We build robots for machine builders and line integrators in electronics assembly. They ask for a small six-axis arm that arrives on its own stand, with a camera-guided needle dispensing tool already fitted.

1. We expect to sell 1,500 a year. It is a middle-priced product: cost matters, but not ahead of accuracy.
2. It carries 7 kg at the flange, tool included, and reaches 716 mm from the shoulder axis to the wrist centre.
3. The three main axes turn at 300°/s or more, the wrist axes at 400°/s or more. The arm swings through at least 300° about the vertical.
4. It returns to a taught point within 0.05 mm.
5. The stand covers no more than 320 × 320 mm of table and takes four M12 bolts from under the table, on a 190 mm square. The shoulder axis lies 600 to 750 mm above the table.
6. The arm, without stand and tool, weighs no more than 50 kg.
7. The tool flange follows ISO 9409-1-31.5-4-M5. The tool holds our 29 mm square C-mount camera, a ring light and our 6 bar needle valve.
8. It runs from our existing drive cabinet: single-phase 220 V, 1,500 W. The cabinet shorts a motor's windings when its drive is off.
9. It works indoors among dust and is wiped with damp cloths. No motor wiring may hang outside the arm, where it could snag.
10. In a power cut no joint may drop, and the arm must still know its position. Customers must be able to reset its zeros without measuring equipment.
11. If the control fails at full speed and load, no joint may run on into its own housing.
12. Parts that wear are changed on site without lifting the arm off its stand.
13. We have a general machine, sheet metal and assembly shop, and regular suppliers of castings, forgings, mouldings, extrusions, weldments, rubber, springs, heat treatment, finishes, circuit boards and drives.

# The design

**What 7 kg at full stretch asks**

I number the joints J1 to J6 from the stand outwards. The upper arm is 335 mm between axes and the forearm 381 mm, which gives the 716 mm. The flange lies 80 mm beyond the wrist centre, so the straight arm holds 7 × 9.81 × 0.796 = 55 N m of payload at the shoulder, J2. I allow about 75 N m for the links, an estimate until they are weighed. J2 must therefore hold about 130 N m. The elbow, J3, sees 7 × 9.81 × 0.46 = 32 N m plus about 16 N m of links.

**Gears without play**

A good planetary reducer has about one arc minute of play. At 796 mm that is 0.00029 × 796 = 0.23 mm, against the 0.05 mm wanted. I use strain wave reducers, each with its own crossed roller bearing, behind servo motors with brakes and absolute encoders.

J1 and J2 take size 32 at 80:1 with 750 W motors. J2 gives 2.39 × 80 × 0.75 = 143 N m against 130; J1 is held to its gear's 118 N m and lifts nothing. J3, size 25 with 400 W, gives 63 N m against 48. J4, J5 and J6 use size 20 and give 25, 19 and 11 N m. With the wrist bent square, J4 holds 7 × 9.81 × 0.08 = 5.5 N m. J5 holds 7 kg out to 19 / 68.7 = 0.277 m, which is 197 mm beyond the flange, less a little for the wrist's own weight. J6 holds it 160 mm off its axis.

The joint speeds are 355°/s for J1 to J3, then 480, 450 and 705°/s. J5 asks most of its motor: 450 / 6 × 80 = 6,000 rpm, twice rated speed.

**An arm hung between two cheeks**

When J1 swings the arm, up to 304 N m of its peak torque crosses J2 as a tilting moment. An upper arm bolted to one side of the shoulder would leave all of that to the reducer's bearing, and would put the arm beside J1's axis. I hang it between two cheeks instead. A 110 × 126 × 8 mm bearing on the far cheek stands 156 mm from the reducer's output face, so the pair carries 304 / 0.156 = 1.9 kN.

Two bearings can fight each other. The reducer alone therefore locates the joint. The far bearing slides on its journal, and the far cheek has no dowels: its screws are tightened last. J3 and J5 follow the same rule, with turned sleeves as far journals.

J2's motor lies inside the upper arm, on the joint axis. J3's sits 182 mm back from its joint and drives by belt, which saves up to 1.5 × 9.81 × 0.182 = 2.7 N m at J2. J5's sits 165 mm back in the forearm.

**Leads through turning joints**

An outside bundle would be simpler, but it would snag. J1 and J4 therefore have hollow reducers, lined with tubes of 30 and 18.5 mm bore that keep the leads off the fast inputs. J1 twists 620 mm of free harness by 170° each way, or 274° a metre. At J2 the harness winds as a spiral on a drum under the shoulder cover, so it bends rather than twists.

Two air lines run inside as far as the forearm and work the valve; a third inlet purges the links. The fluid hose stays outside because it is changed with the fluid, and the camera lead runs beside it. The price is that J4 and J6 may turn only a quarter turn each way while the tool is on.

**Running out of travel**

J1 turns ±170°. Its stop is a steel finger at 80 mm radius that meets a steel dog. A runaway carries about 150 J, an estimate still to be tested. The S355 finger is meant to bend and absorb it, and finger and dog are then renewed.

J2 lands on rubber buffers, J3 and J5 on hardened fingers in tracks. These three have no more than 3° to stop in, enough for peak torque but not for full speed. More room would cost working range, so I left speed to the safety control, which point 11 does not allow. If a brake is released, the motor's shorted windings let the link sink slowly. J4 and J6 have no hard stop. A runaway there would overwind J4's harness and tear at the tool's outside lines, so both need one before release; neither is drawn so far. Beyond −48° and 182° of J3 the forearm lies between the upper arm's cheeks, which J4 would strike if it turned there. J3's range therefore ends at −44° and 178°. Its stop is touched 0.5° later and has no more than 3° to give, so as long as it holds, the swing ends by −47.5° and 181.5° and J4 has no cheek to strike. A runaway arm can injure someone, so before release J2, J3 and J5 need longer stops that absorb it at full speed, J3's still short of those two angles. The stopping angles have to be worked out and come off the working ranges; the model doesn't have these longer stops yet.

**Cast links on a bolted stand**

Six of the seven structural links are hollow, and all have seats on two or more sides. Milling them from solid would turn most of the metal into chips, and the closed rooms could not be reached. I cast them in A356, heat treat to T6 and mill the seats. At 1,500 a year permanent moulds are a fair rival and would allow thinner walls. I choose sand for its cheap patterns while the shapes settle, and accept walls of about 5 mm and some extra weight.

The seven covers on each arm come to 10,500 a year, which pays for ABS moulds. Brass limiters let their screws clamp metal while the foam gaskets are squeezed from 1.5 to 1 mm.

The stand could be a welded box, but that would need milling after welding. Seven milled 6061 plates, 12 to 20 mm thick and joined with M6 countersunk screws, arrive flat. I allow 650 N m of tipping from a hard swing, an estimate; each of two table bolts then takes 650 / (2 × 0.19) = 1.7 kN. The top plate is open over 214 × 144 mm under the base's bottom cover, for J1's service, and the web stands in front of the opening. The base's foot bridges it, so what bends is the 42 mm of plate between a foot bolt and the side. Counted 60 mm wide, it gives 0.017 mm under 650 / (2 × 0.176) = 1.8 kN. At the flange of the upright arm that is 0.017 / 88 × 1,211 = 0.23 mm while the swing lasts; it springs back, and the test of point 4 has to show that it settles.

**Needle and camera side by side**

A 10 mm spine hangs below a plate on the flange, held by two gussets. The valve sits behind it and the camera in front, 83 mm from the needle, looking through the ring light. The needle ends 279 mm below the flange and 41 mm below the light.

**Assembly, zeros and service**

The stand comes first, then the base with J1's drive, then the shoulder. The upper arm slides onto the near cheek before the far one closes it. Elbow, forearm and wrist follow. J3's and J5's reducers are pushed in through a cheek, J4's goes into the elbow from the front. The harness is fed through each joint as it goes on, and covers and tool come last.

Gauge pins in notches or reamed holes set J1 to J5; J6 is set by lining up the flange's dowel hole with a notch. A 3.6 V pack keeps the encoders alive, and its box sits outside the base so that it can be changed with the cabinet on. J1's belt, motor and harness clip are reached only from below, and over a closed top plate the arm would have to come off its stand for them. Through the opening they are changed in place: with the arm switched off, the stand's rear end plate is unscrewed, then the base's bottom cover. The motor with its pulley is 150 mm tall and comes down into the 215 mm of height inside the stand. J1's reducer and stop sit under the shoulder, and J2's reducer is hidden behind the near cheek: may the arm be lifted off its base, or the upper arm off the shoulder, to change them?

**Check against the brief**

1. Volume: the processes suit 1,500 a year. Cost: not costed.
2. Reach: met, 716 mm. Payload: the static torques cover it on estimated link masses; J2's margin is only about 10% with the load's centre at the flange, so it is to be tested.
3. Speeds: 355°/s and 450°/s or more by rating; torque at those speeds is to be tested. Swing: met, 340°.
4. Repeatability: to be tested.
5. Stand: met, 275 × 275 mm on the given bolts, with the shoulder at 255 + 415 = 670 mm.
6. Mass: budgeted at 38 kg, perhaps 42 kg with sand-cast walls; to be weighed.
7. Flange: met, with four M5 on a 31.5 mm circle, a 40 mm pilot and a 5 mm dowel hole. Tool units: all three have their seats, but the screw holes for your camera and valve are to be checked against their drawings.
8. Supply: 220 V is met. The motors' ratings add up to 2,300 W, so the 1,500 W holds only if they do not all work at full power together. The control must cap their summed power, losses included; that cap has to be worked out, then tested.
9. Motor wiring: met, inside the arm from the base's connector on. Dust and wiping: to be tested.
10. Power cut: every motor has a brake and a backed-up encoder; holding is to be tested. Zeros: not yet met. J1 to J5 have notches and holes for gauge pins of 3, 4 and 5 mm, but the pins must ship with the arm and are still missing from its parts list; J6 is lined up by eye, with the tool off, and its accuracy is to be tested.
11. Runaway: missed. J1's stop is designed for it but untested; J2, J3 and J5 cannot stop from full speed, J4 is clear of the cheeks only as long as J3's stop holds, and J4 and J6 rely on software for the ends of their own travel.
12. Service: missed for J1's reducer and stop, which need the shoulder off the base, and for J2's reducer, which needs the upper arm off the shoulder. J1's belt, motor and harness clip are changed through the stand. The other three belts lie under covers, but J4's, like J1's, runs round the harness, which must be drawn out first.

design.py (build123d, millimetres) builds the pieces and their assembly, and ends with product, the parts list, where each made piece names the folder of its shop programs. Its other words: bodies: what moves as one, the first standing still; joins: how the copies of a body hold; joints: a tree, each at 0 in the pose drawn; couples: gears, screws, belts and cables; cables: drawn only; order: each copy with the way it comes from, and how far; show: about six seconds of the product at work; stands: false if it is held, hung or bolted down; mounted: what a wall, door or bench holds; yearly: how many are made in a year; spec: the ratings, loads, sizes and flows of such a product; drives: what moves each axis; tools: tool points with their payload. Part 1 of 5:

FILE: design.py
"""Six-axis industrial arm, 7 kg at 716 mm, on its pedestal and with a camera-guided needle tool."""

import math
from collections import namedtuple
from functools import cache

from build123d import *


# ---------------------------------------------------------------- axes
PEDESTAL_H = 255
J2_HEIGHT = 415  # above the mounting face
J3_BACK, J3_UP = 75, 326.5  # from J2, across and along the upper arm's cheeks: 335 apart
J4_OFFSET = 25
FOREARM_L = 380
FLANGE_L = 80
TILT = 3
RANGES = {"J1": (-170, 170), "J2": (-135, 80), "J3": (-44, 178), "J4": (-190, 190), "J5": (-120, 120), "J6": (-360, 360)}
OVERTRAVEL = {"J1": 1, "J2": 1, "J3": 0.5, "J5": 1}  # from the end of a range until its buffer is touched; J4 and J6 have no stop
# Beyond -48 and 182 degrees of J3 the forearm lies between the upper arm's cheeks, which J4 would strike; J3's stop ends its swing short of both
SWEEP = round(math.degrees(math.atan2(J3_BACK, J3_UP)))  # the line from J2 to J3 lies so far behind the cheeks
POSE = {"J1": 0, "J2": SWEEP - TILT, "J3": -SWEEP, "J4": 0, "J5": TILT - 90, "J6": 0}

BASE = Pos(0, 0, PEDESTAL_H)
SHOULDER = BASE * Pos(0, 0, J2_HEIGHT)
ARM = SHOULDER * Rot(0, TILT, 0)
ELBOW = ARM * Pos(-J3_BACK, 0, J3_UP)
FOREARM = ELBOW * Pos(0, 0, J4_OFFSET)
WRIST = FOREARM * Pos(FOREARM_L, 0, 0) * Rot(0, -TILT, 0)
TOOL = WRIST * Pos(0, 0, -FLANGE_L)

# ---------------------------------------------------------------- shop standards
WALL = 5  # of castings
STOCK = 2.5  # on cast faces that are machined
DRAFT = math.tan(math.radians(1.5))
SKIN = 2.5  # of moulded covers
GASKET_SHEET, GASKET = 1.5, 1  # the covers' foam, as cut and as squeezed
LEAD = 0.5  # chamfer at the mouth of a seat
BREAK = 0.3  # off the milled edges that a hand meets; the programs cut it, and it is not drawn
PLAY = 0.04  # off a spigot that centres in a seat
PRESS, DOWEL_PRESS = 0.04, 0.02  # by which the seats of outer rings and dowels are tight
SLIP, FLOAT = 0.02, 0.5  # the reducer alone locates each joint: the far bearing slides on its journal and stands off the shoulder, and a sleeve is so loose in its cheek
DATUM = 10  # a hole that is reamed with an inner link's pilot; the bearing seat on the other side is bored true to it within 0.01
COUNTERSINK = 13.5  # for ISO 10642 M6
ZERO_NOTCH = (4, 6)  # width and depth; at a joint's zero a gauge pin lies in the notches or reamed holes of both links
Thread = namedtuple("Thread", "pitch core clear head key sink")
M = {3: Thread(0.5, 2.5, 3.4, 5.5, 2.5, 6.2), 4: Thread(0.7, 3.3, 4.5, 7, 3, 8), 5: Thread(0.8, 4.2, 5.5, 8.5, 4, 9.5),
     6: Thread(1, 5, 6.6, 10, 5, 11), 8: Thread(1.25, 6.8, 9, 13, 6, 15), 12: Thread(1.75, 10.2, 13.5, 18, 10, 26)}

# ---------------------------------------------------------------- bought drives
# Frames, pilots, bolt circles and shaft diameters are standard; the shafts are ordered short.
Servo = namedtuple("Servo", "watts frame pilot pcd screw screws flange shaft neck out key stator brake length grams")
SERVO_750 = Servo(750, 80, 70, 90, 6, 4, 8, 19, 9, 24, 6, 62, 34, 121, 2700)
SERVO_400 = Servo(400, 60, 50, 70, 5, 4, 7, 14, 18.5, 33.5, 5, 66, 30, 120, 1500)
SERVO_200 = Servo(200, 60, 50, 70, 5, 4, 7, 14, 11, 20, 5, 44, 26, 92, 1100)
SERVO_100 = Servo(100, 40, 30, 46, 4, 2, 5, 8, 7.5, 15, 3, 44, 24, 86, 550)
SERVO_PILOT_H = 2.5
SERVOS = {"J1": SERVO_750, "J2": SERVO_750, "J3": SERVO_400, "J4": SERVO_200, "J5": SERVO_100, "J6": SERVO_100}
# Inside the arm a lead has no jacket: it is a lay of loose, fine-stranded ETFE cores of 1 to 1.6 across, drawn as one line
# By the motor's watts: four cores of 0.75, 0.5 or 0.3 mm2 and the brake's pair; the encoder's holds four cores and a screened pair of 2.2 across
POWER_LEAD, ENCODER_LEAD = {750: 4.2, 400: 4, 200: 3.5, 100: 3.5}, 3.5
STRAND = 12  # as far as J2, power and signals run apart in two strands of this size, each in a greased slip braid

# Strain wave units. z = 0 is the flange's input side; body and outz lie above it, back and depth below.
# The hollow ones are stock units; the others are stock gear sets in housings made to order. All come with a clocking pin in flange and output.
Reducer = namedtuple("Reducer", "size ratio kind od ft pcd n m body outz lip outd opcd on om back depth bore grams")
RED = {"J1": Reducer(32, 80, "hollow", 147, 11, 132, 12, 5, 115, 25, 5, 97, 72, 12, 5, 115, 32.5, 36, 3100),
       "J2": Reducer(32, 80, "motor hub", 138, 11, 127, 12, 5, 116, 53, 16, 110, 100, 16, 5, 110, 6, 19, 2500),
       "J3": Reducer(25, 80, "input shaft", 107, 9, 97, 10, 4, 86, 37.5, 5, 72, 44, 8, 6, 80, 8.5, 14, 1450),
       "J4": Reducer(20, 50, "hollow", 95, 8, 84, 12, 3, 74, 19, 4, 62, 46, 8, 4, 74, 25.5, 21, 1050),
       "J5": Reducer(20, 80, "input shaft", 75, 6.5, 68, 8, 3, 60, 26, 4, 56, 28, 6, 4, 0, 0, 8, 520),
       "J6": Reducer(20, 50, "motor hub", 75, 6.5, 68, 8, 3, 60, 24.5, 6, 56, 49, 8, 3, 0, 0, 8, 500)}
FLAT_SETS, FLAT_CUP, FLAT_HUB = ("J5", "J6"), (50.8, 14), 10  # the flat series: its cup's diameter and length, and the output bearing before it
CLOCK_PIN = 4  # how far a clocking pin reaches into its link
PIN_ROOM = 0.3  # beside the three pilots over 100, which are milled and not bored, the pin's hole is drilled so much wider: the pilot alone centres, and the screws carry the torque
HOLLOW_END = {"J1": (54, 45, 4, 7), "J4": (34, 27.5, 3, 6)}  # diameter, bolt circle, thread, length behind the body
BACK_SCREWS = {"J1": (25, 45, 6), "J4": (11, 32, 4)}  # for the motor's bracket: along and across the belt, thread
PILOT = 3  # how deep a reducer's output sits in its link

Belt = namedtuple("Belt", "pitch width motor reducer teeth")
BELTS = {"J1": Belt(5, 15, 40, 40, 70), "J3": Belt(5, 15, 32, 32, 105), "J4": Belt(5, 9, 25, 30, 48), "J5": Belt(3, 6, 30, 30, 140)}
HTD = {5: (0.57, 2.16, 3.3, 1.2), 3: (0.38, 1.28, 2, 0.85)}  # by pitch: pitch line over the teeth, groove depth and width, belt's back
HTD_TIP = {5: 0.5, 3: 0.3}  # radius between groove and land

# Hard stops. A steel finger runs in a track of the next link; its neck sits in a reamed hole, or its plate in a notch. The polyurethane sleeve on its tip
# only softens the touch: squeezed by a quarter at most (8 MPa), it lets the collar land, which bears peak torque with 50 to 60 MPa on the track's end.
# J2, J3 and J5 have no more than 3 degrees to stop in, so their drives must take the speed out; with a brake released, the shorted motor lets the link sink slowly.
# J1's stop takes a runaway, 150 J at rated load and speed: its long collar of S355 meets a steel dog and bends by 42 degrees under 15 kN. Both are then renewed
# collar: diameter and length; depth: of the track; plate: its edges toward and away from the joint's axis, and half its length; screw: the place of one of the two
Stop = namedtuple("Stop", "radius finger sleeve length collar neck depth plate t m screw")
STOPS = {"J1": Stop(80, 8, 16, 5, (14, 19), 0, 13, (-6, 10, 28), 10, 6, (2, 22)),
         "J3": Stop(51, 8, 16, 5, (14, 5), 11, 10, (-8.7, 10.3, 21), 5, 5, (1, 15)),
         "J5": Stop(34, 5, 10, 4, (9, 3), 7, 7, (-5.7, 5.7, 13), 4, 3, (0, 9.5))}
STOP_ROOT = 2  # radius where J1's collar bends
STOP_PLAY = 0.5  # round a sleeve in its track; the neck is as much larger than the sleeve


def pitch_radius(belt, teeth):
    return teeth * belt.pitch / (2 * math.pi)


def centres(belt):
    """The distance between the pulleys at which the belt is taut."""
    free = belt.pitch * (belt.teeth - (belt.motor + belt.reducer) / 2)
    step = pitch_radius(belt, belt.reducer - belt.motor)
    return round((free + math.sqrt(free**2 - 8 * step**2)) / 4, 2)


# ---------------------------------------------------------------- modelling aids
# A way is "+X" to "-Z". Across X the sketch coordinates are (y, z), across Y (x, z), across Z (x, y); level lies along the way's axis.
def at(way, level, u=0, v=0):
    return Vector({"X": (level, u, v), "Y": (u, level, v), "Z": (u, v, level)}[way[-1]])


def sign(way):
    return -1 if way[0] == "-" else 1


def on(way, level, u=0, v=0):
    """The place of a piece whose own z points that way."""
    return Location(Plane(at(way, level, u, v), x_dir=at(way, 0, 1, 0), z_dir=at(way, sign(way))))


def ring(pcd, count, start=0, about=(0, 0)):
    turns = [math.radians(start + 360 * k / count) for k in range(count)]
    return [(about[0] + pcd / 2 * math.cos(t), about[1] + pcd / 2 * math.sin(t)) for t in turns]


def grid(us, vs):
    return [(u, v) for u in us for v in vs]


def both(value):
    return -value, value


def oblong(u0, u1, v0, v1, r, top=None):
    """A rectangle's corners as circles (u, v, radius); top: another radius for the two upper ones."""
    top = top or r
    return [(u1 - r, v0 + r, r), (u1 - top, v1 - top, top), (u0 + top, v1 - top, top), (u0 + r, v0 + r, r)]


def moved(spots, by):
    return [(s[0] + by[0], s[1] + by[1], *s[2:]) for s in spots]


def flipped(spots):
    """As seen from the other side."""
    return [(-s[0], *s[1:]) for s in spots[::-1]]


def grown(circles, by):
    return [(u, v, r + by) for u, v, r in circles]


def wrap(circles):
    """An outline as a band round circles, anticlockwise; a negative radius is a hollow.
    For each circle: centre, radius, the angle of the outward normal where the band arrives, and how far it turns there."""
    normals = [math.atan2(b[1] - a[1], b[0] - a[0]) - math.acos((a[2] - b[2]) / math.dist(a[:2], b[:2])) for a, b in zip(circles, circles[1:] + circles[:1])]
    turns = [(normals[k] - normals[k - 1]) % math.tau - math.tau * (c[2] < 0) for k, c in enumerate(circles)]
    return [(*c, normals[k - 1], turns[k]) for k, c in enumerate(circles)]


def polar(u, v, r, angle):
    return u + r * math.cos(angle), v + r * math.sin(angle)


def hollow(a, b, r):
    """The circle that blends the outline from circle a to circle b with a hollow of radius r."""
    ra, rb, apart = a[2] + r + 0.01, b[2] + r + 0.01, math.dist(a[:2], b[:2])
    return *polar(*a[:2], ra, math.atan2(b[1] - a[1], b[0] - a[0]) - math.acos((ra**2 + apart**2 - rb**2) / (2 * ra * apart))), -r


def outline(circles, way="Z", level=0):
    """The face inside such a band."""
    arcs = [[at(way, level, *polar(u, v, r, a + t * f)) for f in (0, 0.5, 1)] for u, v, r, a, t in wrap(circles)]
    return Face(Wire([edge for a, b in zip(arcs, arcs[1:] + arcs[:1]) for edge in (Edge.make_three_point_arc(*a), Edge.make_line(a[2], b[0]))]))


def rounded(points):
    """Edges through points (u, v); a third number rounds that corner."""
    corners, edges = [Vector(p[:2]) for p in points], []
    last = corners[0]
    for before, here, after, p in zip(corners, corners[1:], corners[2:] + [None], points[1:]):
        if len(p) == 2:
            edges.append(Edge.make_line(last, here))
            last = here
            continue
        back, forth = (before - here).normalized(), (after - here).normalized()
        reach = p[2] / math.tan(math.radians(back.get_angle(forth)) / 2)
        edges += [Edge.make_line(last, here + back * reach), Edge.make_tangent_arc(here + back * reach, -back, here + forth * reach)]
        last = here + forth * reach
    return edges


def slab(axis, circles, profile):
    """A solid whose flank is the profile, points (inset, level), swept round the outline."""
    flank, along = rounded(profile), at(axis, 1)
    faces = [outline(grown(circles, -p[0]), axis, p[1]) for p in (profile[0], profile[-1])]
    band = wrap(circles)
    for (u, v, r, a, t), following in zip(band, band[1:] + band[:1]):
        start, end = at(axis, 0, *polar(u, v, r, a)), at(axis, 0, *polar(u, v, r, a + t))
        inward = [-at(axis, 0, *polar(0, 0, 1, angle)) for angle in (a, a + t)]
        first, second = (Plane(p, x_dir=n, z_dir=n.cross(along)).location for p, n in zip((start, end), inward))
        pivot = Axis(at(axis, 0, u, v), at(axis, 0, 1, 0).cross(at(axis, 0, 0, 1)) * math.copysign(1, t))
        faces += [Face.revolve(e.moved(first), abs(math.degrees(t)), pivot) for e in flank]
        faces += [Face.extrude(e.moved(second), at(axis, 0, *polar(*following[:4])) - end) for e in flank]
    return Solid(Shell(faces))


def prism(axis, circles, start, end, taper=0):
    """The outline from one level to another, drawn in by taper a millimetre."""
    return slab(axis, circles, [(0, start), (taper * abs(end - start), end)])


def ridged(circles, near, far, edge=0):
    """A body across Y with draft to both sides of the parting at y = 0, and its edges rounded."""
    ends = [[(DRAFT * abs(y) + edge + 0.5, y), (DRAFT * abs(y), y, edge)] if edge else [(DRAFT * abs(y), y)] for y in (near, far)]
    return slab("Y", circles, ends[0] + [(0, 0)] + ends[1][::-1])


def turned(profile, way="+Z", u=0, v=0):
    """A closed profile of (radius, level), revolved about the axis through (u, v)."""
    radial = at(way, 0, 1, 0)
    place = Plane(at(way, 0, u, v), x_dir=radial, z_dir=radial.cross(at(way, 1))).location
    return Solid.revolve(Face(Wire(rounded([*profile, profile[0][:2]]))).moved(place), 360, Axis(at(way, 0, u, v), at(way, 1)))


def rod(way, d, start, end, u=0, v=0, taper=0):
    return turned([(0, start), (d / 2, start), (d / 2 - taper * abs(end - start), end), (0, end)], way, u, v)


def block(x0, x1, y0, y1, z0, z1):
    return Solid.make_box(x1 - x0, y1 - y0, z1 - z0, Plane((x0, y0, z0)))


# Machined features. The tool comes from the side that way names; level is the face that the depth counts from.
class Flat(namedtuple("Flat", "way level span stock", defaults=(STOCK + 2,))):
    """A face milled flat over span (u0, u1, v0, v1)."""

    def cutters(self):
        u0, u1, v0, v1 = self.span
        a, b = at(self.way, self.level, u0, v0), at(self.way, self.level + sign(self.way) * self.stock, u1, v1)
        return [block(*(end for pair in zip(a, b) for end in sorted(pair)))]


class Pocket(namedtuple("Pocket", "way level circles depth tool")):
    """A milled recess or window; tool is the cutter's diameter."""

    def cutters(self):
        return [prism(self.way[-1], self.circles, self.level - sign(self.way) * self.depth, self.level)]


class Seat(namedtuple("Seat", "way level spot d depth cored fit", defaults=(0, True))):
    """A round recess or bore, opened from a cored diameter; one that fits has a lead-in."""

    def cutters(self):
        s, r = sign(self.way), self.d / 2
        mouth = [(r, self.level - s * LEAD), (r + LEAD, self.level)] if self.fit else [(r, self.level)]
        return [turned([(0, self.level - s * self.depth), (r, self.level - s * self.depth), *mouth, (0, self.level)], self.way, *self.spot)]


class Holes(namedtuple("Holes", "way level spots kind d depth through", defaults=(False,))):
    """Holes of a kind: "drill", "countersunk", "sink" (flat-bottomed), "ream" or "tap"; blind ones of the last two are drilled deeper."""

    def drilled(self):
        """Diameter and depth of the drill."""
        d, spare = (M[self.d].core, 3 * M[self.d].pitch) if self.kind == "tap" else (round(self.d - (0.2 if self.d < 13 else 0.5), 1), 1.5) if self.kind == "ream" else (self.d, 0)
        return d, self.depth + (0 if self.through else spare)

    def cutters(self):
        d, deep = self.drilled()
        mouth = [(COUNTERSINK / 2, 0), (d / 2, (COUNTERSINK - d) / 2)] if self.kind == "countersunk" else [(self.d / 2, 0)]
        steps = [(0, 0), *mouth, (self.d / 2, self.depth)]
        steps += [(d / 2, self.depth), (d / 2, deep)] if deep > self.depth else []
        steps += [(0, deep + (0 if self.through or self.kind == "sink" else d / 2 * math.tan(math.radians(20))))]
        return [turned([(r, self.level - sign(self.way) * z) for r, z in steps], self.way, *spot) for spot in self.spots]


class Track(namedtuple("Track", "way level radius start end width depth")):
    """A curved groove about the origin in which a stop's finger runs, between two angles or all round."""

    def cutters(self):
        top, low, half = self.level, self.level - sign(self.way) * self.depth, self.width / 2
        corners = [at(self.way, z, *polar(0, 0, self.radius + e, math.radians(self.start))) for e, z in ((-half, low), (half, low), (half, top), (-half, top))]
        pivot = Axis((0, 0, 0), at(self.way, 0, 1, 0).cross(at(self.way, 0, 0, 1)))
        ends = [rod(self.way, self.width, low, top, *polar(0, 0, self.radius, math.radians(a))) for a in (self.start, self.end) if self.end - self.start < 360]
        return [Solid.revolve(Face(Wire.make_polygon(corners)), self.end - self.start, pivot), *ends]


class Slots(namedtuple("Slots", "way level ends width depth")):
    """Straight slots, each between the centres of its two round ends."""

    def cutters(self):
        return [prism(self.way[-1], [(*end, self.width / 2) for end in pair], self.level - sign(self.way) * self.depth, self.level) for pair in self.ends]


class Spigot(namedtuple("Spigot", "way level d height outer lead root", defaults=(LEAD, 0))):
    """All that lies between d and outer is milled away over height, which leaves a round boss at the origin; root: the radius at its foot."""

    def cutters(self):
        s, r = sign(self.way), self.d / 2
        tip = [(r - self.lead, self.level), (r, self.level - s * self.lead)] if self.lead else [(r, self.level)]
        low = self.level - s * self.height
        return [turned([*tip, (r, low, self.root) if self.root else (r, low), (self.outer / 2, low), (self.outer / 2, self.level)], self.way)]


def stop_track(joint, way, level, low, high):
    """For a finger that goes from one angle to the other; its sleeve meets the groove's ends after the overtravel."""
    stop = STOPS[joint]
    beyond = OVERTRAVEL[joint] - math.degrees(STOP_PLAY / stop.radius)
    return Track(way, level, stop.radius, low - beyond, high + beyond, stop.sleeve + 2 * STOP_PLAY, stop.depth)


def stop_screws(joint):
    """As (out from the finger, along the plate)."""
    out, along = STOPS[joint].screw
    return grid([out], both(along))


def zero_notch(way, level, spot, out):
    return Slots(way, level, [(spot, (spot[0] + 6 * out[0], spot[1] + 6 * out[1]))], *ZERO_NOTCH)


def cutters(features):
    return [solid for feature in features for solid in feature.cutters()]


def clearance(way, level, spots, m, depth):
    return Holes(way, level, spots, "drill", M[m].clear, depth, True)


def counterbores(way, level, spots, m, depth):
    return Holes(way, level, spots, "sink", M[m].sink, depth)


def tapped(way, level, spots, m, depth, through=False):
    return Holes(way, level, spots, "tap", m, depth, through)


def flange_ring(joint, about=(0, 0)):
    return ring(RED[joint].pcd, RED[joint].n, 0, about)


def output_ring(joint, about=(0, 0)):
    return ring(RED[joint].opcd, RED[joint].on, 0, about)


def pin_d(joint):
    return 4 if RED[joint].size > 20 else 3


def flange_pin(joint, turn=0, hand=1, about=(0, 0)):
    """Midway between the first two screws; hand is -1 where the link's sketch shows the reducer from behind."""
    return polar(*about, RED[joint].pcd / 2, hand * math.radians(turn + 180 / RED[joint].n))


def output_pin(joint, turn=0, hand=1):
    return polar(0, 0, RED[joint].opcd / 2, hand * math.radians(turn + 180 / RED[joint].on))


def pin_hole(joint, way, level, spot, wall=0):
    return Holes(way, level, [spot], "ream", pin_d(joint), wall or CLOCK_PIN + 0.5, bool(wall))


def wide_pin_hole(joint, way, level, spot):
    return Holes(way, level, [spot], "drill", pin_d(joint) + PIN_ROOM, CLOCK_PIN + 1)


def motor_ring(servo, about=(0, 0)):
    return ring(servo.pcd, servo.screws, 45, about)


# ---------------------------------------------------------------- base: z = 0 is the mounting face
FOOT, FOOT_H, FOOT_R, FOOT_BOLTS = 108, 20, 18, grid(both(88), both(88))
FOOT_SEAT = FOOT_H - 1.5  # of the bolts' washers
FOOT_DOWELS, FOOT_DOWEL, FOOT_DOWEL_DEEP = [(96, -55), (96, 55)], 6, 10
DOWEL_SLOT = moved(grid([0], both(1)), FOOT_DOWELS[1])  # the first dowel places the foot in a reamed hole, the second clocks it in this slot, which points at the first
FOOT_SLOT, FOOT_SLOT_H, FOOT_SLOT_IN = 60, 7, 86
BARREL = [(104, FOOT_H), (98.5, 160), (92, 192)]  # radius and height where the outline turns
NECK, BASE_TOP = 92, 214
BOX_W, BOX_H, BOX_R, BOX_BLEND, BOX_REAR = 68, 192, 24, 12, -152
J1_SEAT, J1_DECK = 195, 181  # top and underside of the bulkhead
J1_STOP, J1_STOP_SEAT = (-STOPS["J1"].radius, 0), J1_SEAT
BASE_EARTH, BASE_EARTH_X = (47, 50), -136  # on a lug behind the window
HATCH = oblong(-126, 66, -61, 61, 24)
HATCH_RIM, HATCH_SINK = 11, 5
HATCH_SCREWS = [(-131.5, 0), (71.5, 0), *grid((-50, 30), both(66.5))]
PANEL = oblong(-63, 63, 22, 178, 8, 18)
PANEL_WINDOW = oblong(-53, 53, 32, 168, 8, 12)
PANEL_SCREWS = grid(both(58), (40, 100, 160))


@cache
def base_skin():
    (r0, z0), (r1, z1), (r2, z2) = BARREL
    top, lean = BASE_TOP + STOCK, DRAFT * BOX_H
    with BuildPart() as skin:
        box = [(BOX_W + lean / 2 - 4, -20, 4), (BOX_W - lean / 2 - BOX_R, BOX_H - BOX_R, BOX_R)]
        add(prism("X", box + [(-y, z, r) for y, z, r in box[::-1]], BOX_REAR - 10, -40))
        split(bisect_by=Plane((BOX_REAR - 1.5, 0, BOX_H), z_dir=(1, 0, -0.02)))
        split(bisect_by=Plane.XY.offset(-STOCK))
        add(turned([(0, -STOCK), (r0 + 0.9, -STOCK), (r1, z1, 120), (r2 + 0.3, z2, 60), (NECK - 0.3, top), (0, top)]))
        fillet([edge for edge in skin.edges(Select.NEW) if edge.center().Z > 0], BOX_BLEND)
        add(slab("Z", oblong(-FOOT, FOOT, -FOOT, FOOT, FOOT_R), [(0, -STOCK), (DRAFT * FOOT_H, FOOT_H, 3), (5, FOOT_H)]))
    return skin.part


@cache
def base_room():
    (r0, z0), (r1, z1), _ = BARREL
    with BuildPart() as room:
        add(turned([(0, 14), (r0 - WALL, 14, 5), (r1 - WALL - 0.5, z1, 60), (88.5, J1_DECK, 6), (0, J1_DECK)]))
        add(slab("X", oblong(WALL + 2 - BOX_W, BOX_W - WALL - 2, 14, J1_DECK - 0.5, 6, 14), [(5, BOX_REAR + 10), (0, BOX_REAR + 10, 4), (0, -50)]))
        add(prism("Z", HATCH, -STOCK - 1, 20))
        add(prism("X", PANEL_WINDOW, BOX_REAR - 8, BOX_REAR + 16))
        add(prism("X", [(*BASE_EARTH, 5), (BOX_W, BASE_EARTH[1], 7)], BASE_EARTH_X - 2, BASE_EARTH_X + 13), mode=Mode.SUBTRACT)
        bore, well = RED["J1"].back / 2 - STOCK, RED["J1"].od / 2 - 1
        add(turned([(0, J1_DECK - 5), (bore, J1_DECK - 5), (bore, J1_SEAT + STOCK), (well, J1_SEAT + STOCK), (well, BASE_TOP + 4), (0, BASE_TOP + 4)]))
    return room.part


BASE_CUTS = [
    Flat("-Z", 0, (BOX_REAR - 10, FOOT + 2, -FOOT - 2, FOOT + 2), 6.5),
    Pocket("-Z", 0, grown(HATCH, HATCH_RIM), HATCH_SINK, 20),
    *(Pocket("-Z", 0, oblong(-FOOT_SLOT, FOOT_SLOT, *sorted((s * FOOT_SLOT_IN, s * (FOOT + 12))), 10.5), FOOT_SLOT_H, 20) for s in both(1)),
    tapped("-Z", HATCH_SINK, HATCH_SCREWS, 4, 9, True),
    clearance("-Z", 0, FOOT_BOLTS, 12, FOOT_H),
    Holes("-Z", 0, FOOT_DOWELS[:1], "ream", FOOT_DOWEL + SLIP, FOOT_DOWEL_DEEP),
    Slots("-Z", 0, [DOWEL_SLOT], FOOT_DOWEL + PLAY, FOOT_DOWEL_DEEP),
    Flat("+Z", BASE_TOP, (-NECK - 2, NECK + 2, -NECK - 2, NECK + 2), STOCK),
    Seat("+Z", BASE_TOP, (0, 0), RED["J1"].od + 3, BASE_TOP - J1_SEAT, RED["J1"].back - 6, False),
    Seat("+Z", J1_SEAT, (0, 0), RED["J1"].back, J1_SEAT - J1_DECK, RED["J1"].back - 2 * STOCK),
    tapped("+Z", J1_SEAT, flange_ring("J1"), 5, J1_SEAT - J1_DECK, True),
    wide_pin_hole("J1", "+Z", J1_SEAT, flange_pin("J1")),
    Pocket("+Z", BASE_TOP, oblong(-NECK - 14, -59, *both(STOPS["J1"].plate[2] + 0.03), 10.5), BASE_TOP - J1_STOP_SEAT, 20),
    tapped("+Z", J1_STOP_SEAT, [(J1_STOP[0] - out, y) for out, y in stop_screws("J1")], 6, J1_SEAT - J1_DECK + 1, True),
    zero_notch("+Z", BASE_TOP, (0, NECK), (0, 1)),
    Holes("+Z", FOOT_H + 1, FOOT_BOLTS, "sink", 25, FOOT_H + 1 - FOOT_SEAT),
    Flat("-X", BOX_REAR, (-BOX_W - 5, BOX_W + 5, -5, BOX_H + 2), 6),
    tapped("-X", BOX_REAR, PANEL_SCREWS, 4, 15, True),
    Holes("-X", BASE_EARTH_X - 2, [BASE_EARTH], "sink", 11, 2),
    tapped("-X", BASE_EARTH_X, [BASE_EARTH], 4, 7.5),
]


def make_base():
    with BuildPart() as base:
        add(base_skin())
        add(base_room(), mode=Mode.SUBTRACT)
        add(cutters(BASE_CUTS), mode=Mode.SUBTRACT)
    return base.part


# ---------------------------------------------------------------- shoulder: the origin is where J1 and J2 cross
SEAM = BASE_TOP + 3 - J2_HEIGHT
SHOULDER_FLOOR = SEAM + 12
# J1's track runs all round. The dog lies in a pocket of its floor, whose ends take the blow with 135 MPa, and its tongue stands across the track
J1_TRACK = Track("-Z", SEAM, STOPS["J1"].radius, 0, 360, STOPS["J1"].sleeve + 2 * STOP_PLAY, STOPS["J1"].depth)
DOG_X, DOG_TOUCH = polar(0, 0, J1_TRACK.radius, math.radians(180 - RANGES["J1"][1] - OVERTRAVEL["J1"]))  # where the finger stands as it touches
DOG_W, DOG_L, DOG_T, DOG_H, DOG_SEAT, DOG_SCREWS = 14, 48, 8, 11, SEAM + J1_TRACK.depth, grid([0], both(16))
DOG_R = DOG_W / 2 - 0.5
SHOULDER_W, SHOULDER_GAP, DECK = 120, 66.5, -100
# z, half width; then for front and rear: x, radius of the face's crown, radius of the corner
SHOULDER_ROWS = [(SEAM - 7, 92, 92, 93, 91, 92, 93, 91), (-190, 94, 92, 98, 87, 92, 95, 91.5), (-165, 104, 87, 190, 62, 84, 120, 80),
                 (-130, 115, 76, 520, 38, 72, 260, 62), (-95, 119.5, 69, 800, 27, 64, 600, 46), (-65, 120, 69, 900, 23, 63, 850, 28),
                 (-32, 120, 75, 900, 22, 72, 900, 22), (-12, 120, 78.5, 900, 22, 78, 900, 22), (0, 120, 79, 900, 22, 79, 900, 22)]
J2_FACE = -98  # y of the reducer's output face
J2_SINK = 12  # of the sixteen heads
J2_PLUG = (0, 28)  # a long M8 here jacks the reducer out of its pilot
J2_ZERO = 74  # so far above J2 the gauge pin lies in a groove of the near cheek and enters the upper arm
LUGS, LUG_D, LUG_Y = grid(both(50), [-177]), 18, 100  # for the transport bracket
SUPPORT_IN, SUPPORT_RIM, SUPPORT_FOOT = 66, 92, -172
SUPPORT_BOLTS = grid(both(29), (-119, -135, -151))
SUPPORT_WINDOW = oblong(-20, 20, -157, -118, 10)
# J2's two rubber buffers lie on ledges before and behind the deck: the arm's waist lands on one, a fin on its back on the other.
# Peak torque presses them with 3 kN (6 MPa under the fin), and they give 3 degrees before any castings meet
BUFFER_X, BUFFER_SEAT, BUFFER, BUFFER_SLOPE, BUFFER_SCREWS = 56, -114, (16, 80, 15.5), 37, grid([0], both(28))  # BUFFER: width, length, height in the middle
LEDGE_X, LEDGE_W = BUFFER_X - BUFFER[0] / 2, 51
DECK_WINDOW, DECK_PLATE = oblong(-42.5, 42.5, -42.5, 42.5, 38), oblong(-LEDGE_X, LEDGE_X, -LEDGE_W, LEDGE_W, 10.5)
DECK_SEAT, DECK_SCREWS = DECK - 3, grid(both(38), both(41))
VENT, BLEED = (52, -165), (12, -147)  # y and z of the two ports in the front wall
VENT_X, BLEED_X = 77, 80


def between(rows, z):
    """The row at z, on curves that pass through the given rows and never overshoot them."""
    rates = [[(b - a) / (q[0] - p[0]) for a, b in zip(p, q)] for p, q in zip(rows, rows[1:])]
    slopes = [rates[0], *([2 * a * b / (a + b) if a * b > 0 else 0 for a, b in zip(p, q)] for p, q in zip(rates, rates[1:])), rates[-1]]
    k = min(sum(row[0] <= z for row in rows), len(rows) - 1) - 1
    h = rows[k + 1][0] - rows[k][0]
    t = (z - rows[k][0]) / h
    return [(1 + 2 * t) * (1 - t) ** 2 * a + t * (1 - t) ** 2 * h * p + t * t * (3 - 2 * t) * b + t * t * (t - 1) * h * q for a, b, p, q in zip(rows[k], rows[k + 1], slopes[k], slopes[k + 1])]


def shoulder_section(z, inset=0):
    """Crowned front and rear, round corners and flat cheeks; the front's edges come first."""
    _, w, *ends = between(SHOULDER_ROWS, z)
    edges, tips = [], []
    for s, (x, crown, r) in zip((1, -1), (ends[:3], ends[3:])):
        x, crown, r, half = x - inset, crown - inset, r - inset, w - inset
        a = math.asin((half - r) / (crown - r))
        corner = (x - crown + (crown - r) * math.cos(a), half - r)
        p = [polar(*corner, r, t) for t in (a, a / 2 + math.pi / 4, math.pi / 2)]
        points = [Vector(s * u, s * v, z) for u, v in [*((u, -v) for u, v in p[::-1]), (x, 0), *p]]
        edges.append([Edge.make_three_point_arc(*points[k:k + 3]) for k in (0, 2, 4)])
        tips.append((points[0], points[-1]))
    return [*edges[0], Edge.make_line(tips[0][1], tips[1][0]), *edges[1], Edge.make_line(tips[1][1], tips[0][0])]


def shoulder_loft(low, high, inset=0, count=15):
    return Solid.make_loft([Wire(shoulder_section(low + (high - low) * k / (count - 1), inset)) for k in range(count)])


@cache
def shoulder_form():
    """Shoulder and support as one body: a loft up to J2, and its last section turned over the top."""
    front = shoulder_section(0)[:3]
    poles = [Vector(0, y, 0) for y in both(SHOULDER_W)]
    half = Face(Wire([Edge.make_line(poles[0], front[0] @ 0), *front, Edge.make_line(front[2] @ 1, poles[1]), Edge.make_line(*poles[::-1])]))
    with BuildPart() as form:
        add(shoulder_loft(SHOULDER_ROWS[0][0], 0))
        revolve(half, axis=Axis((0, 0, 0), (0, -1, 0)), revolution_arc=180)
    return form.part


def shoulder_gap(grow=0):
    """What is left open between the cheeks; its front lip is bevelled, so that the lowered arm lands on the buffer"""
    circles = [(-95, DECK + 20, 20), (39, DECK - 15, -15), (108, -127, 20), (108, 90, 20), (-95, 90, 20)]
    return ridged(grown(circles, grow), -SHOULDER_GAP - grow, SUPPORT_IN + 6)


def ledge(side, stock=0):
    return grown(oblong(*sorted((side * LEDGE_X, side * (LEDGE_X + 36))), -LEDGE_W, LEDGE_W, 10.5), -stock)


@cache
def shoulder_skin():
    with BuildPart() as skin:
        add(shoulder_form())
        add(ridged(oblong(-140, 140, SEAM - 4.5, 140, 10), -130, 130), mode=Mode.INTERSECT)
        add(prism("Y", oblong(-130, 130, SUPPORT_FOOT + 2, 130, 10), SUPPORT_IN + STOCK, 130, -DRAFT), mode=Mode.SUBTRACT)
        add([turned([(0, -62), (LUG_D / 2 + 1, -62), (LUG_D / 2, -LUG_Y, 2), (0, -LUG_Y)], "Y", *spot) for spot in LUGS])
    return skin.part


@cache
def shoulder_room():
    with BuildPart() as room:
        add(shoulder_loft(SHOULDER_FLOOR + 1.5, -72, WALL + 1, 9))
        add(block(-120, 120, SUPPORT_IN - 11, 130, -200, 0), mode=Mode.SUBTRACT)
        add([block(-120, 120, -SHOULDER_GAP - 7, 130, DECK - 12, 0), shoulder_gap(6.5)], mode=Mode.SUBTRACT)
        add([rod("Y", LUG_D - 1, -130, -70, *spot) for spot in LUGS], mode=Mode.SUBTRACT)
        rib = J1_TRACK.radius - J1_TRACK.width / 2 - 3
        add(turned([(rib - 8, SHOULDER_FLOOR), (110, SHOULDER_FLOOR), (110, DOG_SEAT + 4), (rib, DOG_SEAT + 4)]), mode=Mode.SUBTRACT)
        add(prism("Z", oblong(DOG_X - DOG_W / 2 - 4, 110, *both(DOG_L / 2 + 6), 8), SHOULDER_FLOOR, DOG_SEAT + DOG_T + 17, 4 * DRAFT), mode=Mode.SUBTRACT)
        add([block(*sorted((s * (LEDGE_X - 4.5), s * 72)), *both(LEDGE_W + 4.5), BUFFER_SEAT - 11, DECK - 1) for s in both(1)], mode=Mode.SUBTRACT)
        add([shoulder_gap(), prism("Z", ledge(-1, STOCK), BUFFER_SEAT + STOCK, DECK + 5), prism("Z", ledge(1, STOCK), BUFFER_SEAT + STOCK, DECK + 5)])
        add(block(LEDGE_X + 8, LEDGE_X + BUFFER[0] + 0.5, *both(LEDGE_W - 6), BUFFER_SEAT - 5, BUFFER_SEAT + STOCK), mode=Mode.SUBTRACT)
        add(prism("Z", DECK_WINDOW, DECK - 14, DECK + 6))
        add(prism("Y", SUPPORT_WINDOW, SUPPORT_IN - 16, SUPPORT_IN + STOCK + 1))
        r, low = RED["J2"].outd / 2 - STOCK, J2_FACE + STOCK
        add(turned([(0, 8 - SHOULDER_W), (38, 8 - SHOULDER_W, 5), (40, low), (r, low), (r + 4, low + 6), (r + 4, -60), (0, -60)], "Y"))
    return room.part


J2_WELL = RED["J2"].body + 4
SHOULDER_CUTS = [
    Flat("-Z", SEAM, (-NECK - 3, NECK + 3, -NECK - 3, NECK + 3), 5),
    Seat("-Z", SEAM, (0, 0), RED["J1"].outd, PILOT),
    Seat("-Z", SEAM + PILOT, (0, 0), 32, SHOULDER_FLOOR + 2 - SEAM - PILOT, 0, False),
    clearance("-Z", SEAM + PILOT, output_ring("J1"), 5, SHOULDER_FLOOR + 2 - SEAM - PILOT),
    pin_hole("J1", "-Z", SEAM + PILOT, output_pin("J1")),
    J1_TRACK,
    Pocket("-Z", DOG_SEAT, grown(oblong(DOG_X - DOG_W / 2, DOG_X + DOG_W / 2, *both(DOG_L / 2), DOG_R), PLAY), DOG_T, 10),
    tapped("-Z", DOG_SEAT + DOG_T, moved(DOG_SCREWS, (DOG_X, 0)), 5, 10.5),
    zero_notch("-Z", SEAM, (0, NECK), (0, 1)),
    Pocket("+Z", DECK + 2, DECK_PLATE, DECK + 2 - DECK_SEAT, 20),
    tapped("+Z", DECK_SEAT, DECK_SCREWS, 4, 9, True),
    *(Pocket("+Z", DECK + 2, ledge(s), DECK + 2 - BUFFER_SEAT, 20) for s in both(1)),
    tapped("+Z", BUFFER_SEAT, [(x, y) for x in both(BUFFER_X) for _, y in BUFFER_SCREWS], 4, 7.5),
    counterbores("+Z", SHOULDER_FLOOR + 2, output_ring("J1"), 5, 2),
    Slots("+Z", J2_ZERO + 3.5, [grid([0], (3 - SHOULDER_GAP, 11 - SHOULDER_W))], *ZERO_NOTCH),
    Pocket("+Y", 104, oblong(-112, 112, SUPPORT_FOOT, DECK + 24, 10.5), 104 - SUPPORT_IN, 20),
    tapped("+Y", SUPPORT_IN, SUPPORT_BOLTS, 6, 11, True),
    Seat("+Y", -SHOULDER_GAP, (0, 0), J2_WELL, -SHOULDER_GAP - J2_FACE - PILOT, 76, False),
    Seat("+Y", J2_FACE + PILOT, (0, 0), RED["J2"].outd, PILOT, 76),
    wide_pin_hole("J2", "+Y", J2_FACE, output_pin("J2")),
    counterbores("-Y", -SHOULDER_W - 1, output_ring("J2"), 5, J2_SINK + 1),
    clearance("-Y", J2_SINK - SHOULDER_W, output_ring("J2"), 5, SHOULDER_W + J2_FACE - J2_SINK + PILOT + 1),
    tapped("-Y", -SHOULDER_W - 1, [J2_PLUG], 8, 10, True),
    tapped("-Y", -LUG_Y, LUGS, 8, 14),
    Holes("+X", VENT_X + 9, [VENT], "sink", 15, 9),
    tapped("+X", VENT_X, [VENT], 5, 18, True),
    tapped("+X", BLEED_X + 3, [BLEED], 5, 12, True),
]


def make_shoulder():
    with BuildPart() as shoulder:
        add(shoulder_skin())
        add(shoulder_room(), mode=Mode.SUBTRACT)
        add(cutters(SHOULDER_CUTS), mode=Mode.SUBTRACT)
    return shoulder.part


def make_j2_buffer():
    (width, length, height), slope = BUFFER, math.radians(BUFFER_SLOPE)
    with BuildPart() as buffer:
        add(prism("Z", oblong(*both(width / 2), *both(length / 2), 2), 0, height + width / 2, DRAFT / 2))
        split(bisect_by=Plane((0, 0, height), z_dir=(-math.sin(slope), 0, -math.cos(slope))))
        add([screw_well(4, LIMITER[4][1] + 0.4, height + width / 2, spot) for spot in BUFFER_SCREWS], mode=Mode.SUBTRACT)
    return buffer.part


# The far cheek comes off, so that the upper arm can slide onto J2's pilot. It has no dowels: its journal finds its place in the bearing,
# which the reducer has already located, and its screws are tightened last in their clearance holes. No zero is taken from it
SUPPORT_COVER = [(0, 0, 73), (-154, -81, -100), (-19, -140, 27), (34, -140, 27), (162.5, -68, -100)]  # wholly on the rim, which is narrower behind
SUPPORT_SCREWS = [*ring(135, 6)[:4], (-41.5, -133), (45, -156.5)]
SUPPORT_FLOOR = SUPPORT_IN + 9
J2_BEARING, J2_BEARING_Y = (110, 126, 8), 54  # bore, outside, width; its inner face
J2_THROAT = 102
SUPPORT_CLIP, SUPPORT_EARTH, SUPPORT_EARTH_Y = (49, -130), (-24, -84), SUPPORT_FLOOR + 5  # both on bosses


@cache
def support_skin():
    low = SUPPORT_IN - STOCK
    with BuildPart() as skin:
        add(shoulder_form())
        add(prism("Y", oblong(-130, 130, SUPPORT_FOOT + 1, 130, 10), low, SUPPORT_RIM + STOCK, DRAFT), mode=Mode.INTERSECT)
        add(rod("Y", J2_BEARING[0] + 9, low, J2_BEARING_Y - 1 - STOCK, taper=DRAFT))
    return skin.part


@cache
def support_room():
    top = SUPPORT_RIM + STOCK + 1
    with BuildPart() as room:
        add(slab("Y", grown(SUPPORT_COVER, -6), [(5, SUPPORT_FLOOR + 1.5), (1, SUPPORT_FLOOR + 1.5, 3), (0, top)]))
        add([rod("Y", 11, top, SUPPORT_FLOOR, *spot, taper=-2 * DRAFT) for spot in SUPPORT_SCREWS], mode=Mode.SUBTRACT)
        add(prism("Y", [(*SUPPORT_CLIP, 5), (SUPPORT_CLIP[0] + 9, SUPPORT_CLIP[1], 7)], top, SUPPORT_FLOOR, -2 * DRAFT), mode=Mode.SUBTRACT)
        add(rod("Y", 11, SUPPORT_EARTH_Y + 2, SUPPORT_FLOOR, *SUPPORT_EARTH, taper=-2 * DRAFT), mode=Mode.SUBTRACT)
        add([rod("Y", J2_THROAT - 2 * STOCK, SUPPORT_IN - STOCK, end, taper=-2 * DRAFT) for end in (J2_BEARING_Y - 5, SUPPORT_FLOOR + 4)])
        add(prism("Y", grown(SUPPORT_WINDOW, -2), SUPPORT_IN - STOCK, SUPPORT_FLOOR + 4, -2 * DRAFT))
    return room.part


J2_SHOULDER_Y = J2_BEARING_Y + J2_BEARING[2] + FLOAT
SUPPORT_CUTS = [
    Flat("+Y", SUPPORT_RIM, (-90, 90, SUPPORT_FOOT - 2, 82), STOCK),
    counterbores("+Y", SUPPORT_FLOOR + 6, SUPPORT_BOLTS, 6, 6),
    clearance("+Y", SUPPORT_FLOOR, SUPPORT_BOLTS, 6, SUPPORT_FLOOR - SUPPORT_IN + STOCK),
    tapped("+Y", SUPPORT_RIM, [*SUPPORT_SCREWS, SUPPORT_CLIP], 4, 10),
    Holes("+Y", SUPPORT_EARTH_Y + 2, [SUPPORT_EARTH], "sink", 15, 2),
    tapped("+Y", SUPPORT_EARTH_Y, [SUPPORT_EARTH], 4, 7.5),
    Flat("-Y", J2_BEARING_Y - 1, (-62, 62, -62, 62), STOCK),
    Spigot("-Y", J2_BEARING_Y - 1, J2_BEARING[0] + 5, SUPPORT_IN - J2_BEARING_Y + 1, J2_BEARING[0] + 20, 0),
    Spigot("-Y", SUPPORT_IN - STOCK, J2_BEARING[0] + 16, STOCK, 380, 0),
    Spigot("-Y", J2_BEARING_Y - 1, J2_BEARING[0] - SLIP, J2_SHOULDER_Y - J2_BEARING_Y + 1, J2_BEARING[0] + 8),
    Seat("-Y", J2_BEARING_Y - 1, (0, 0), J2_THROAT, SUPPORT_FLOOR + 2.5 - J2_BEARING_Y, J2_THROAT - 2 * STOCK, False),
]


def make_shoulder_support():
    with BuildPart() as support:
        add(support_skin())
        add(support_room(), mode=Mode.SUBTRACT)
        add(cutters(SUPPORT_CUTS), mode=Mode.SUBTRACT)
    return support.part


# ---------------------------------------------------------------- upper arm: origin on J2, z along the cheeks
ARM_HUB_R, ARM_HUB_W = 74, 64
CHEEK_R, CHEEK_GAP, CHEEK_SEAT, CHEEK_RIM, ARM_W = 65, 73, 82, 104, 126
FORK_FLOOR = 191
J3_AT = (-J3_BACK, J3_UP)
J3_MOTOR_AT = (-J3_BACK, J3_UP - centres(BELTS["J3"]))
CHEEK = [(*J3_AT, CHEEK_R), (*J3_MOTOR_AT, CHEEK_R)]
CHEEK_AT_PARTING = grown(CHEEK, DRAFT * CHEEK_RIM)
HUB, HIP = (0, 0, ARM_HUB_R), (*J3_MOTOR_AT, CHEEK_R + 4.5)
WAIST = [HUB, hollow(HUB, HIP, 120), HIP, hollow(HIP, HUB, 300)]
ARM_SCREW_R = CHEEK_R - 6.5
ARM_SCREWS = [(-J3_BACK, J3_UP + ARM_SCREW_R), (-J3_BACK, J3_MOTOR_AT[1] - ARM_SCREW_R), *grid((-J3_BACK - ARM_SCREW_R, -J3_BACK + ARM_SCREW_R), (171, 276))]
ARM_LUG = (-J3_BACK - CHEEK_R - 4, 192, 21)
LUG_END, LUG_THREAD = 101, (ARM_LUG[0] - 8, ARM_LUG[1])  # M8 at both ends, for the transport bracket or two eye bolts
J2_SEAT = J2_FACE + RED["J2"].outz
J2_RING = J2_SEAT + 12
J3_BEARING, J3_SLEEVE_D = (60, 78, 10), 72
SLEEVE_SCREWS = {"J3": (84, 6, 30), "J5": (55, 4, 45)}  # circle, count, and the first one's angle from the stop
J2_TURN = 30  # of the drive in its seat, so that a flat of the motor faces the waist
GUIDE_TURN, GUIDE_SEAT = 155, J2_BEARING_Y - 7  # the cable guide: angle of its clip on the arm, and the face of the three lugs that carry it
GUIDE_POST_R, GUIDE_POSTS = 44, (30, 95, 160)  # their radius, and their angles back from the clip
GUIDE_LUGS = [polar(0, 0, GUIDE_POST_R, math.radians(GUIDE_TURN - a)) for a in GUIDE_POSTS]
ARM_ZERO = polar(0, 0, J2_ZERO, math.radians(90 + SWEEP))
FIN_W, FIN_REACH, FIN_R = 14, 110, 8  # half width; along its face to the centre of its tip; the tip's radius
FIN_HOLLOW = (105, 12, WALL + 1.5, 2)  # the fin is cored out to the waist's wall, so that it freezes with it: reach, radius, wall and edge
J3_STOP = (-J3_BACK, J3_UP - STOPS["J3"].radius)
J3_ZERO = (STOPS["J3"].radius, 17, 5)  # radius, angle on the elbow and diameter of the gauge pin's holes
J3_GAUGE = polar(*J3_AT, J3_ZERO[0], math.radians(J3_ZERO[1] - POSE["J3"]))
J3_WINDOW = oblong(-J3_BACK - 33, -J3_BACK + 33, J3_MOTOR_AT[1] - 33, J3_MOTOR_AT[1] + 33, 9)
J3_PLATE = oblong(-49, 49, -35, 35, 10)  # about the motor
J3_PLATE_SCREWS = grid(both(41), both(22))
ARM_CLIP = (-J3_BACK - 17.5, 205)


def fork_gap(grow=0):
    """What is left open between the cheeks; its floor is bevelled on both sides for the folded forearm."""
    circles = [(-178, 147, 20), (-95, FORK_FLOOR - 30, -30), (-58, FORK_FLOOR - 30, -30), (23, 128, 20), (30, 420, 20), (-190, 420, 20)]
    return ridged(grown(circles, grow), -CHEEK_GAP - grow, CHEEK_GAP + grow, 4 + grow)

def fin(reach=FIN_REACH, r=FIN_R, wall=0, edge=3):
    """Its face lies flat on the rear buffer at the end of J2's overtravel. With wall: the hollow inside it."""
    slope, turn = math.radians(BUFFER_SLOPE), math.radians(RANGES["J2"][1] + OVERTRAVEL["J2"] - SWEEP)
    face = -(BUFFER_SEAT + BUFFER[2]) * math.cos(slope) - BUFFER_X * math.sin(slope)
    tip = polar(*polar(0, 0, face - r, slope - turn - math.pi / 2), reach, slope - turn + math.pi)
    return ridged(grown([(0, 0, face), (-70, 75, 10), (*tip, r)], -wall), wall - FIN_W, FIN_W - wall, edge)


@cache
def upper_arm_skin():
    with BuildPart() as skin:
        add(ridged(CHEEK_AT_PARTING, -CHEEK_RIM - STOCK, CHEEK_RIM + STOCK))
        add(ridged(WAIST, -ARM_HUB_W, ARM_HUB_W, 3.5))
        fillet(skin.edges(Select.NEW), 4)
        x, z, r = ARM_LUG
        add(turned([(0, -LUG_END), (r - 1, -LUG_END, 5), (r + 1.7, 0), (r - 1, LUG_END, 5), (0, LUG_END)], "Y", x, z))
        fillet(skin.edges(Select.NEW), 3)
        add(fin())
    return skin.part


@cache
def upper_arm_room():
    floor, top = CHEEK_SEAT + 1.5, CHEEK_RIM + STOCK + 1
    with BuildPart() as room:
        add(ridged(grown(WAIST, -WALL - 1.5), WALL - ARM_HUB_W, ARM_HUB_W - WALL, 4))
        add(ridged(grown(CHEEK_AT_PARTING, -WALL - 3), -CHEEK_GAP - 3, CHEEK_GAP + 3, 4))
        add(fin(*FIN_HOLLOW))
        add(fork_gap(WALL + 1), mode=Mode.SUBTRACT)
        add([rod("Y", 2 * ARM_HUB_R, -70, J2_RING), rod("Y", 2 * ARM_HUB_R, J2_BEARING_Y - 5, 70), rod("Y", 14, -70, -51, *ARM_ZERO)], mode=Mode.SUBTRACT)
        bore, well = RED["J2"].back / 2 - STOCK, RED["J2"].od / 2 - 2
        add(turned([(0, -ARM_HUB_W - 1), (well, -ARM_HUB_W - 1), (well, J2_SEAT - STOCK), (bore, J2_SEAT - STOCK), (bore, 0), (58, 0), (58, ARM_HUB_W + 1), (0, ARM_HUB_W + 1)], "Y"))
        add([prism("Y", [(x, z, 5.5), (1.6 * x, 1.6 * z, 9)], GUIDE_SEAT - 8, GUIDE_SEAT + STOCK) for x, z in GUIDE_LUGS], mode=Mode.SUBTRACT)
        add(fork_gap())
        for s, d in ((-1, RED["J3"].body), (1, J3_SLEEVE_D)):
            with BuildPart():
                add(slab("Y", grown(CHEEK, -WALL), [(5, s * floor), (0.5, s * floor, 3), (0, s * top)]))
                add([rod("Y", 12, s * top, s * CHEEK_SEAT, *spot, taper=-DRAFT) for spot in ARM_SCREWS], mode=Mode.SUBTRACT)
            add(prism("Y", J3_WINDOW, s * 60, s * (floor + 2)))
            add(rod("Y", d - 2 * STOCK, s * 60, s * (floor + 2), *J3_AT))
    return room.part


ARM_SPAN = (-J3_BACK - CHEEK_R - 3, -J3_BACK + CHEEK_R + 3, J3_MOTOR_AT[1] - CHEEK_R - 3, J3_UP + CHEEK_R + 3)
UPPER_ARM_CUTS = [
    Flat("-Y", -CHEEK_RIM, ARM_SPAN, STOCK),
    tapped("-Y", -CHEEK_RIM, ARM_SCREWS, 4, 10),
    Seat("-Y", -CHEEK_RIM, J3_AT, RED["J3"].od + 1, CHEEK_RIM - CHEEK_SEAT, RED["J3"].body - 6, False),
    Seat("-Y", -CHEEK_SEAT, J3_AT, RED["J3"].body, CHEEK_SEAT - CHEEK_GAP, RED["J3"].body - 2 * STOCK),
    tapped("-Y", -CHEEK_SEAT, flange_ring("J3", J3_AT), 4, CHEEK_SEAT - CHEEK_GAP, True),
    pin_hole("J3", "-Y", -CHEEK_SEAT, flange_pin("J3", hand=-1, about=J3_AT)),
    Pocket("-Y", -CHEEK_SEAT - 6, moved(oblong(-51, 51, -38, 38, 12), J3_MOTOR_AT), 6, 20),
    tapped("-Y", -CHEEK_SEAT, moved(J3_PLATE_SCREWS, J3_MOTOR_AT), 5, 9, True),
    Seat("-Y", -ARM_HUB_W, (0, 0), RED["J2"].od + 1, ARM_HUB_W + J2_SEAT, RED["J2"].back - 6, False),
    Seat("-Y", J2_SEAT, (0, 0), RED["J2"].back, J2_RING - J2_SEAT, RED["J2"].back - 2 * STOCK),
    tapped("-Y", J2_SEAT, flange_ring("J2"), 5, J2_RING - J2_SEAT, True),
    wide_pin_hole("J2", "-Y", J2_SEAT, flange_pin("J2", J2_TURN)),
    Holes("-Y", -ARM_HUB_W, [ARM_ZERO], "ream", ZERO_NOTCH[0], 6),
    *(tapped(way, y, [LUG_THREAD], 8, 15) for way, y in (("-Y", -LUG_END), ("+Y", LUG_END))),
    Pocket("-Y", -44, oblong(-25, 25, -ARM_HUB_R - 32, 1 - ARM_HUB_R, 10.5), 53, 20),  # where the gate is dressed off
    Flat("+Y", CHEEK_RIM, ARM_SPAN, STOCK),
    tapped("+Y", CHEEK_RIM, ARM_SCREWS, 4, 10),
    Seat("+Y", CHEEK_SEAT + 6, J3_AT, 96, 6, J3_SLEEVE_D - 6, False),
    Seat("+Y", CHEEK_SEAT, J3_AT, J3_SLEEVE_D, CHEEK_SEAT - CHEEK_GAP, J3_SLEEVE_D - 2 * STOCK),
    tapped("+Y", CHEEK_SEAT, [(J3_AT[0] + x, J3_AT[1] - out) for out, x in ring(*SLEEVE_SCREWS["J3"])], 4, CHEEK_SEAT - CHEEK_GAP, True),
    Pocket("+Y", CHEEK_SEAT + 6, moved(oblong(-29, 29, -15, 15, 10.5), J3_STOP), 6, 20),
    Holes("+Y", CHEEK_SEAT, [J3_STOP], "ream", STOPS["J3"].sleeve + STOP_PLAY, CHEEK_SEAT - CHEEK_GAP, True),
    tapped("+Y", CHEEK_SEAT, [(J3_STOP[0] + x, J3_STOP[1] - out) for out, x in stop_screws("J3")], 5, CHEEK_SEAT - CHEEK_GAP, True),
    Holes("+Y", CHEEK_SEAT + 1.5, [J3_GAUGE], "ream", J3_ZERO[2], CHEEK_SEAT + 1.5 - CHEEK_GAP, True),
    tapped("+Y", CHEEK_SEAT + 1.5, [ARM_CLIP], 4, 6.5),
    Seat("+Y", ARM_HUB_W, (0, 0), J2_BEARING[1] - PRESS, ARM_HUB_W - J2_BEARING_Y, 116),
    Seat("+Y", J2_BEARING_Y, (0, 0), J2_BEARING[1] - 5, J2_BEARING_Y - GUIDE_SEAT, 76, False),
    tapped("+Y", GUIDE_SEAT, GUIDE_LUGS, 4, 8, True),
]


def make_upper_arm():
    with BuildPart() as arm:
        add(upper_arm_skin())
        add(upper_arm_room(), mode=Mode.SUBTRACT)
        add(cutters(UPPER_ARM_CUTS), mode=Mode.SUBTRACT)
    return arm.part


# ---------------------------------------------------------------- elbow: origin on J3, x along J4
ELBOW_R, ELBOW_W, ELBOW_REAR = 69, 70, -62
NOSE_R, NOSE_X = 59.5, 73
ELBOW_SIDE = [(0, 0, ELBOW_R), (-55, 42, 15), (-55, -54.5, 15)]
J3_FACE = -CHEEK_SEAT - RED["J3"].ft + RED["J3"].outz  # y of the reducer's output face
J3_WALL = J3_FACE + 8
J3_BEARING_Y = 58  # its inner face
J4_SEAT, J4_DECK = 58, 49  # front and back of the bulkhead
J4_AT = (0, J4_OFFSET)
ELBOW_COVER = oblong(-52, 52, -66, 66, 14, 44)
ELBOW_WINDOW = oblong(-41, 41, -58, 52, 5, 17)
ELBOW_SCREWS = grid(both(46), (-44, 20))
ELBOW_EARTH = (0, 57)  # on the rear face, under the cover
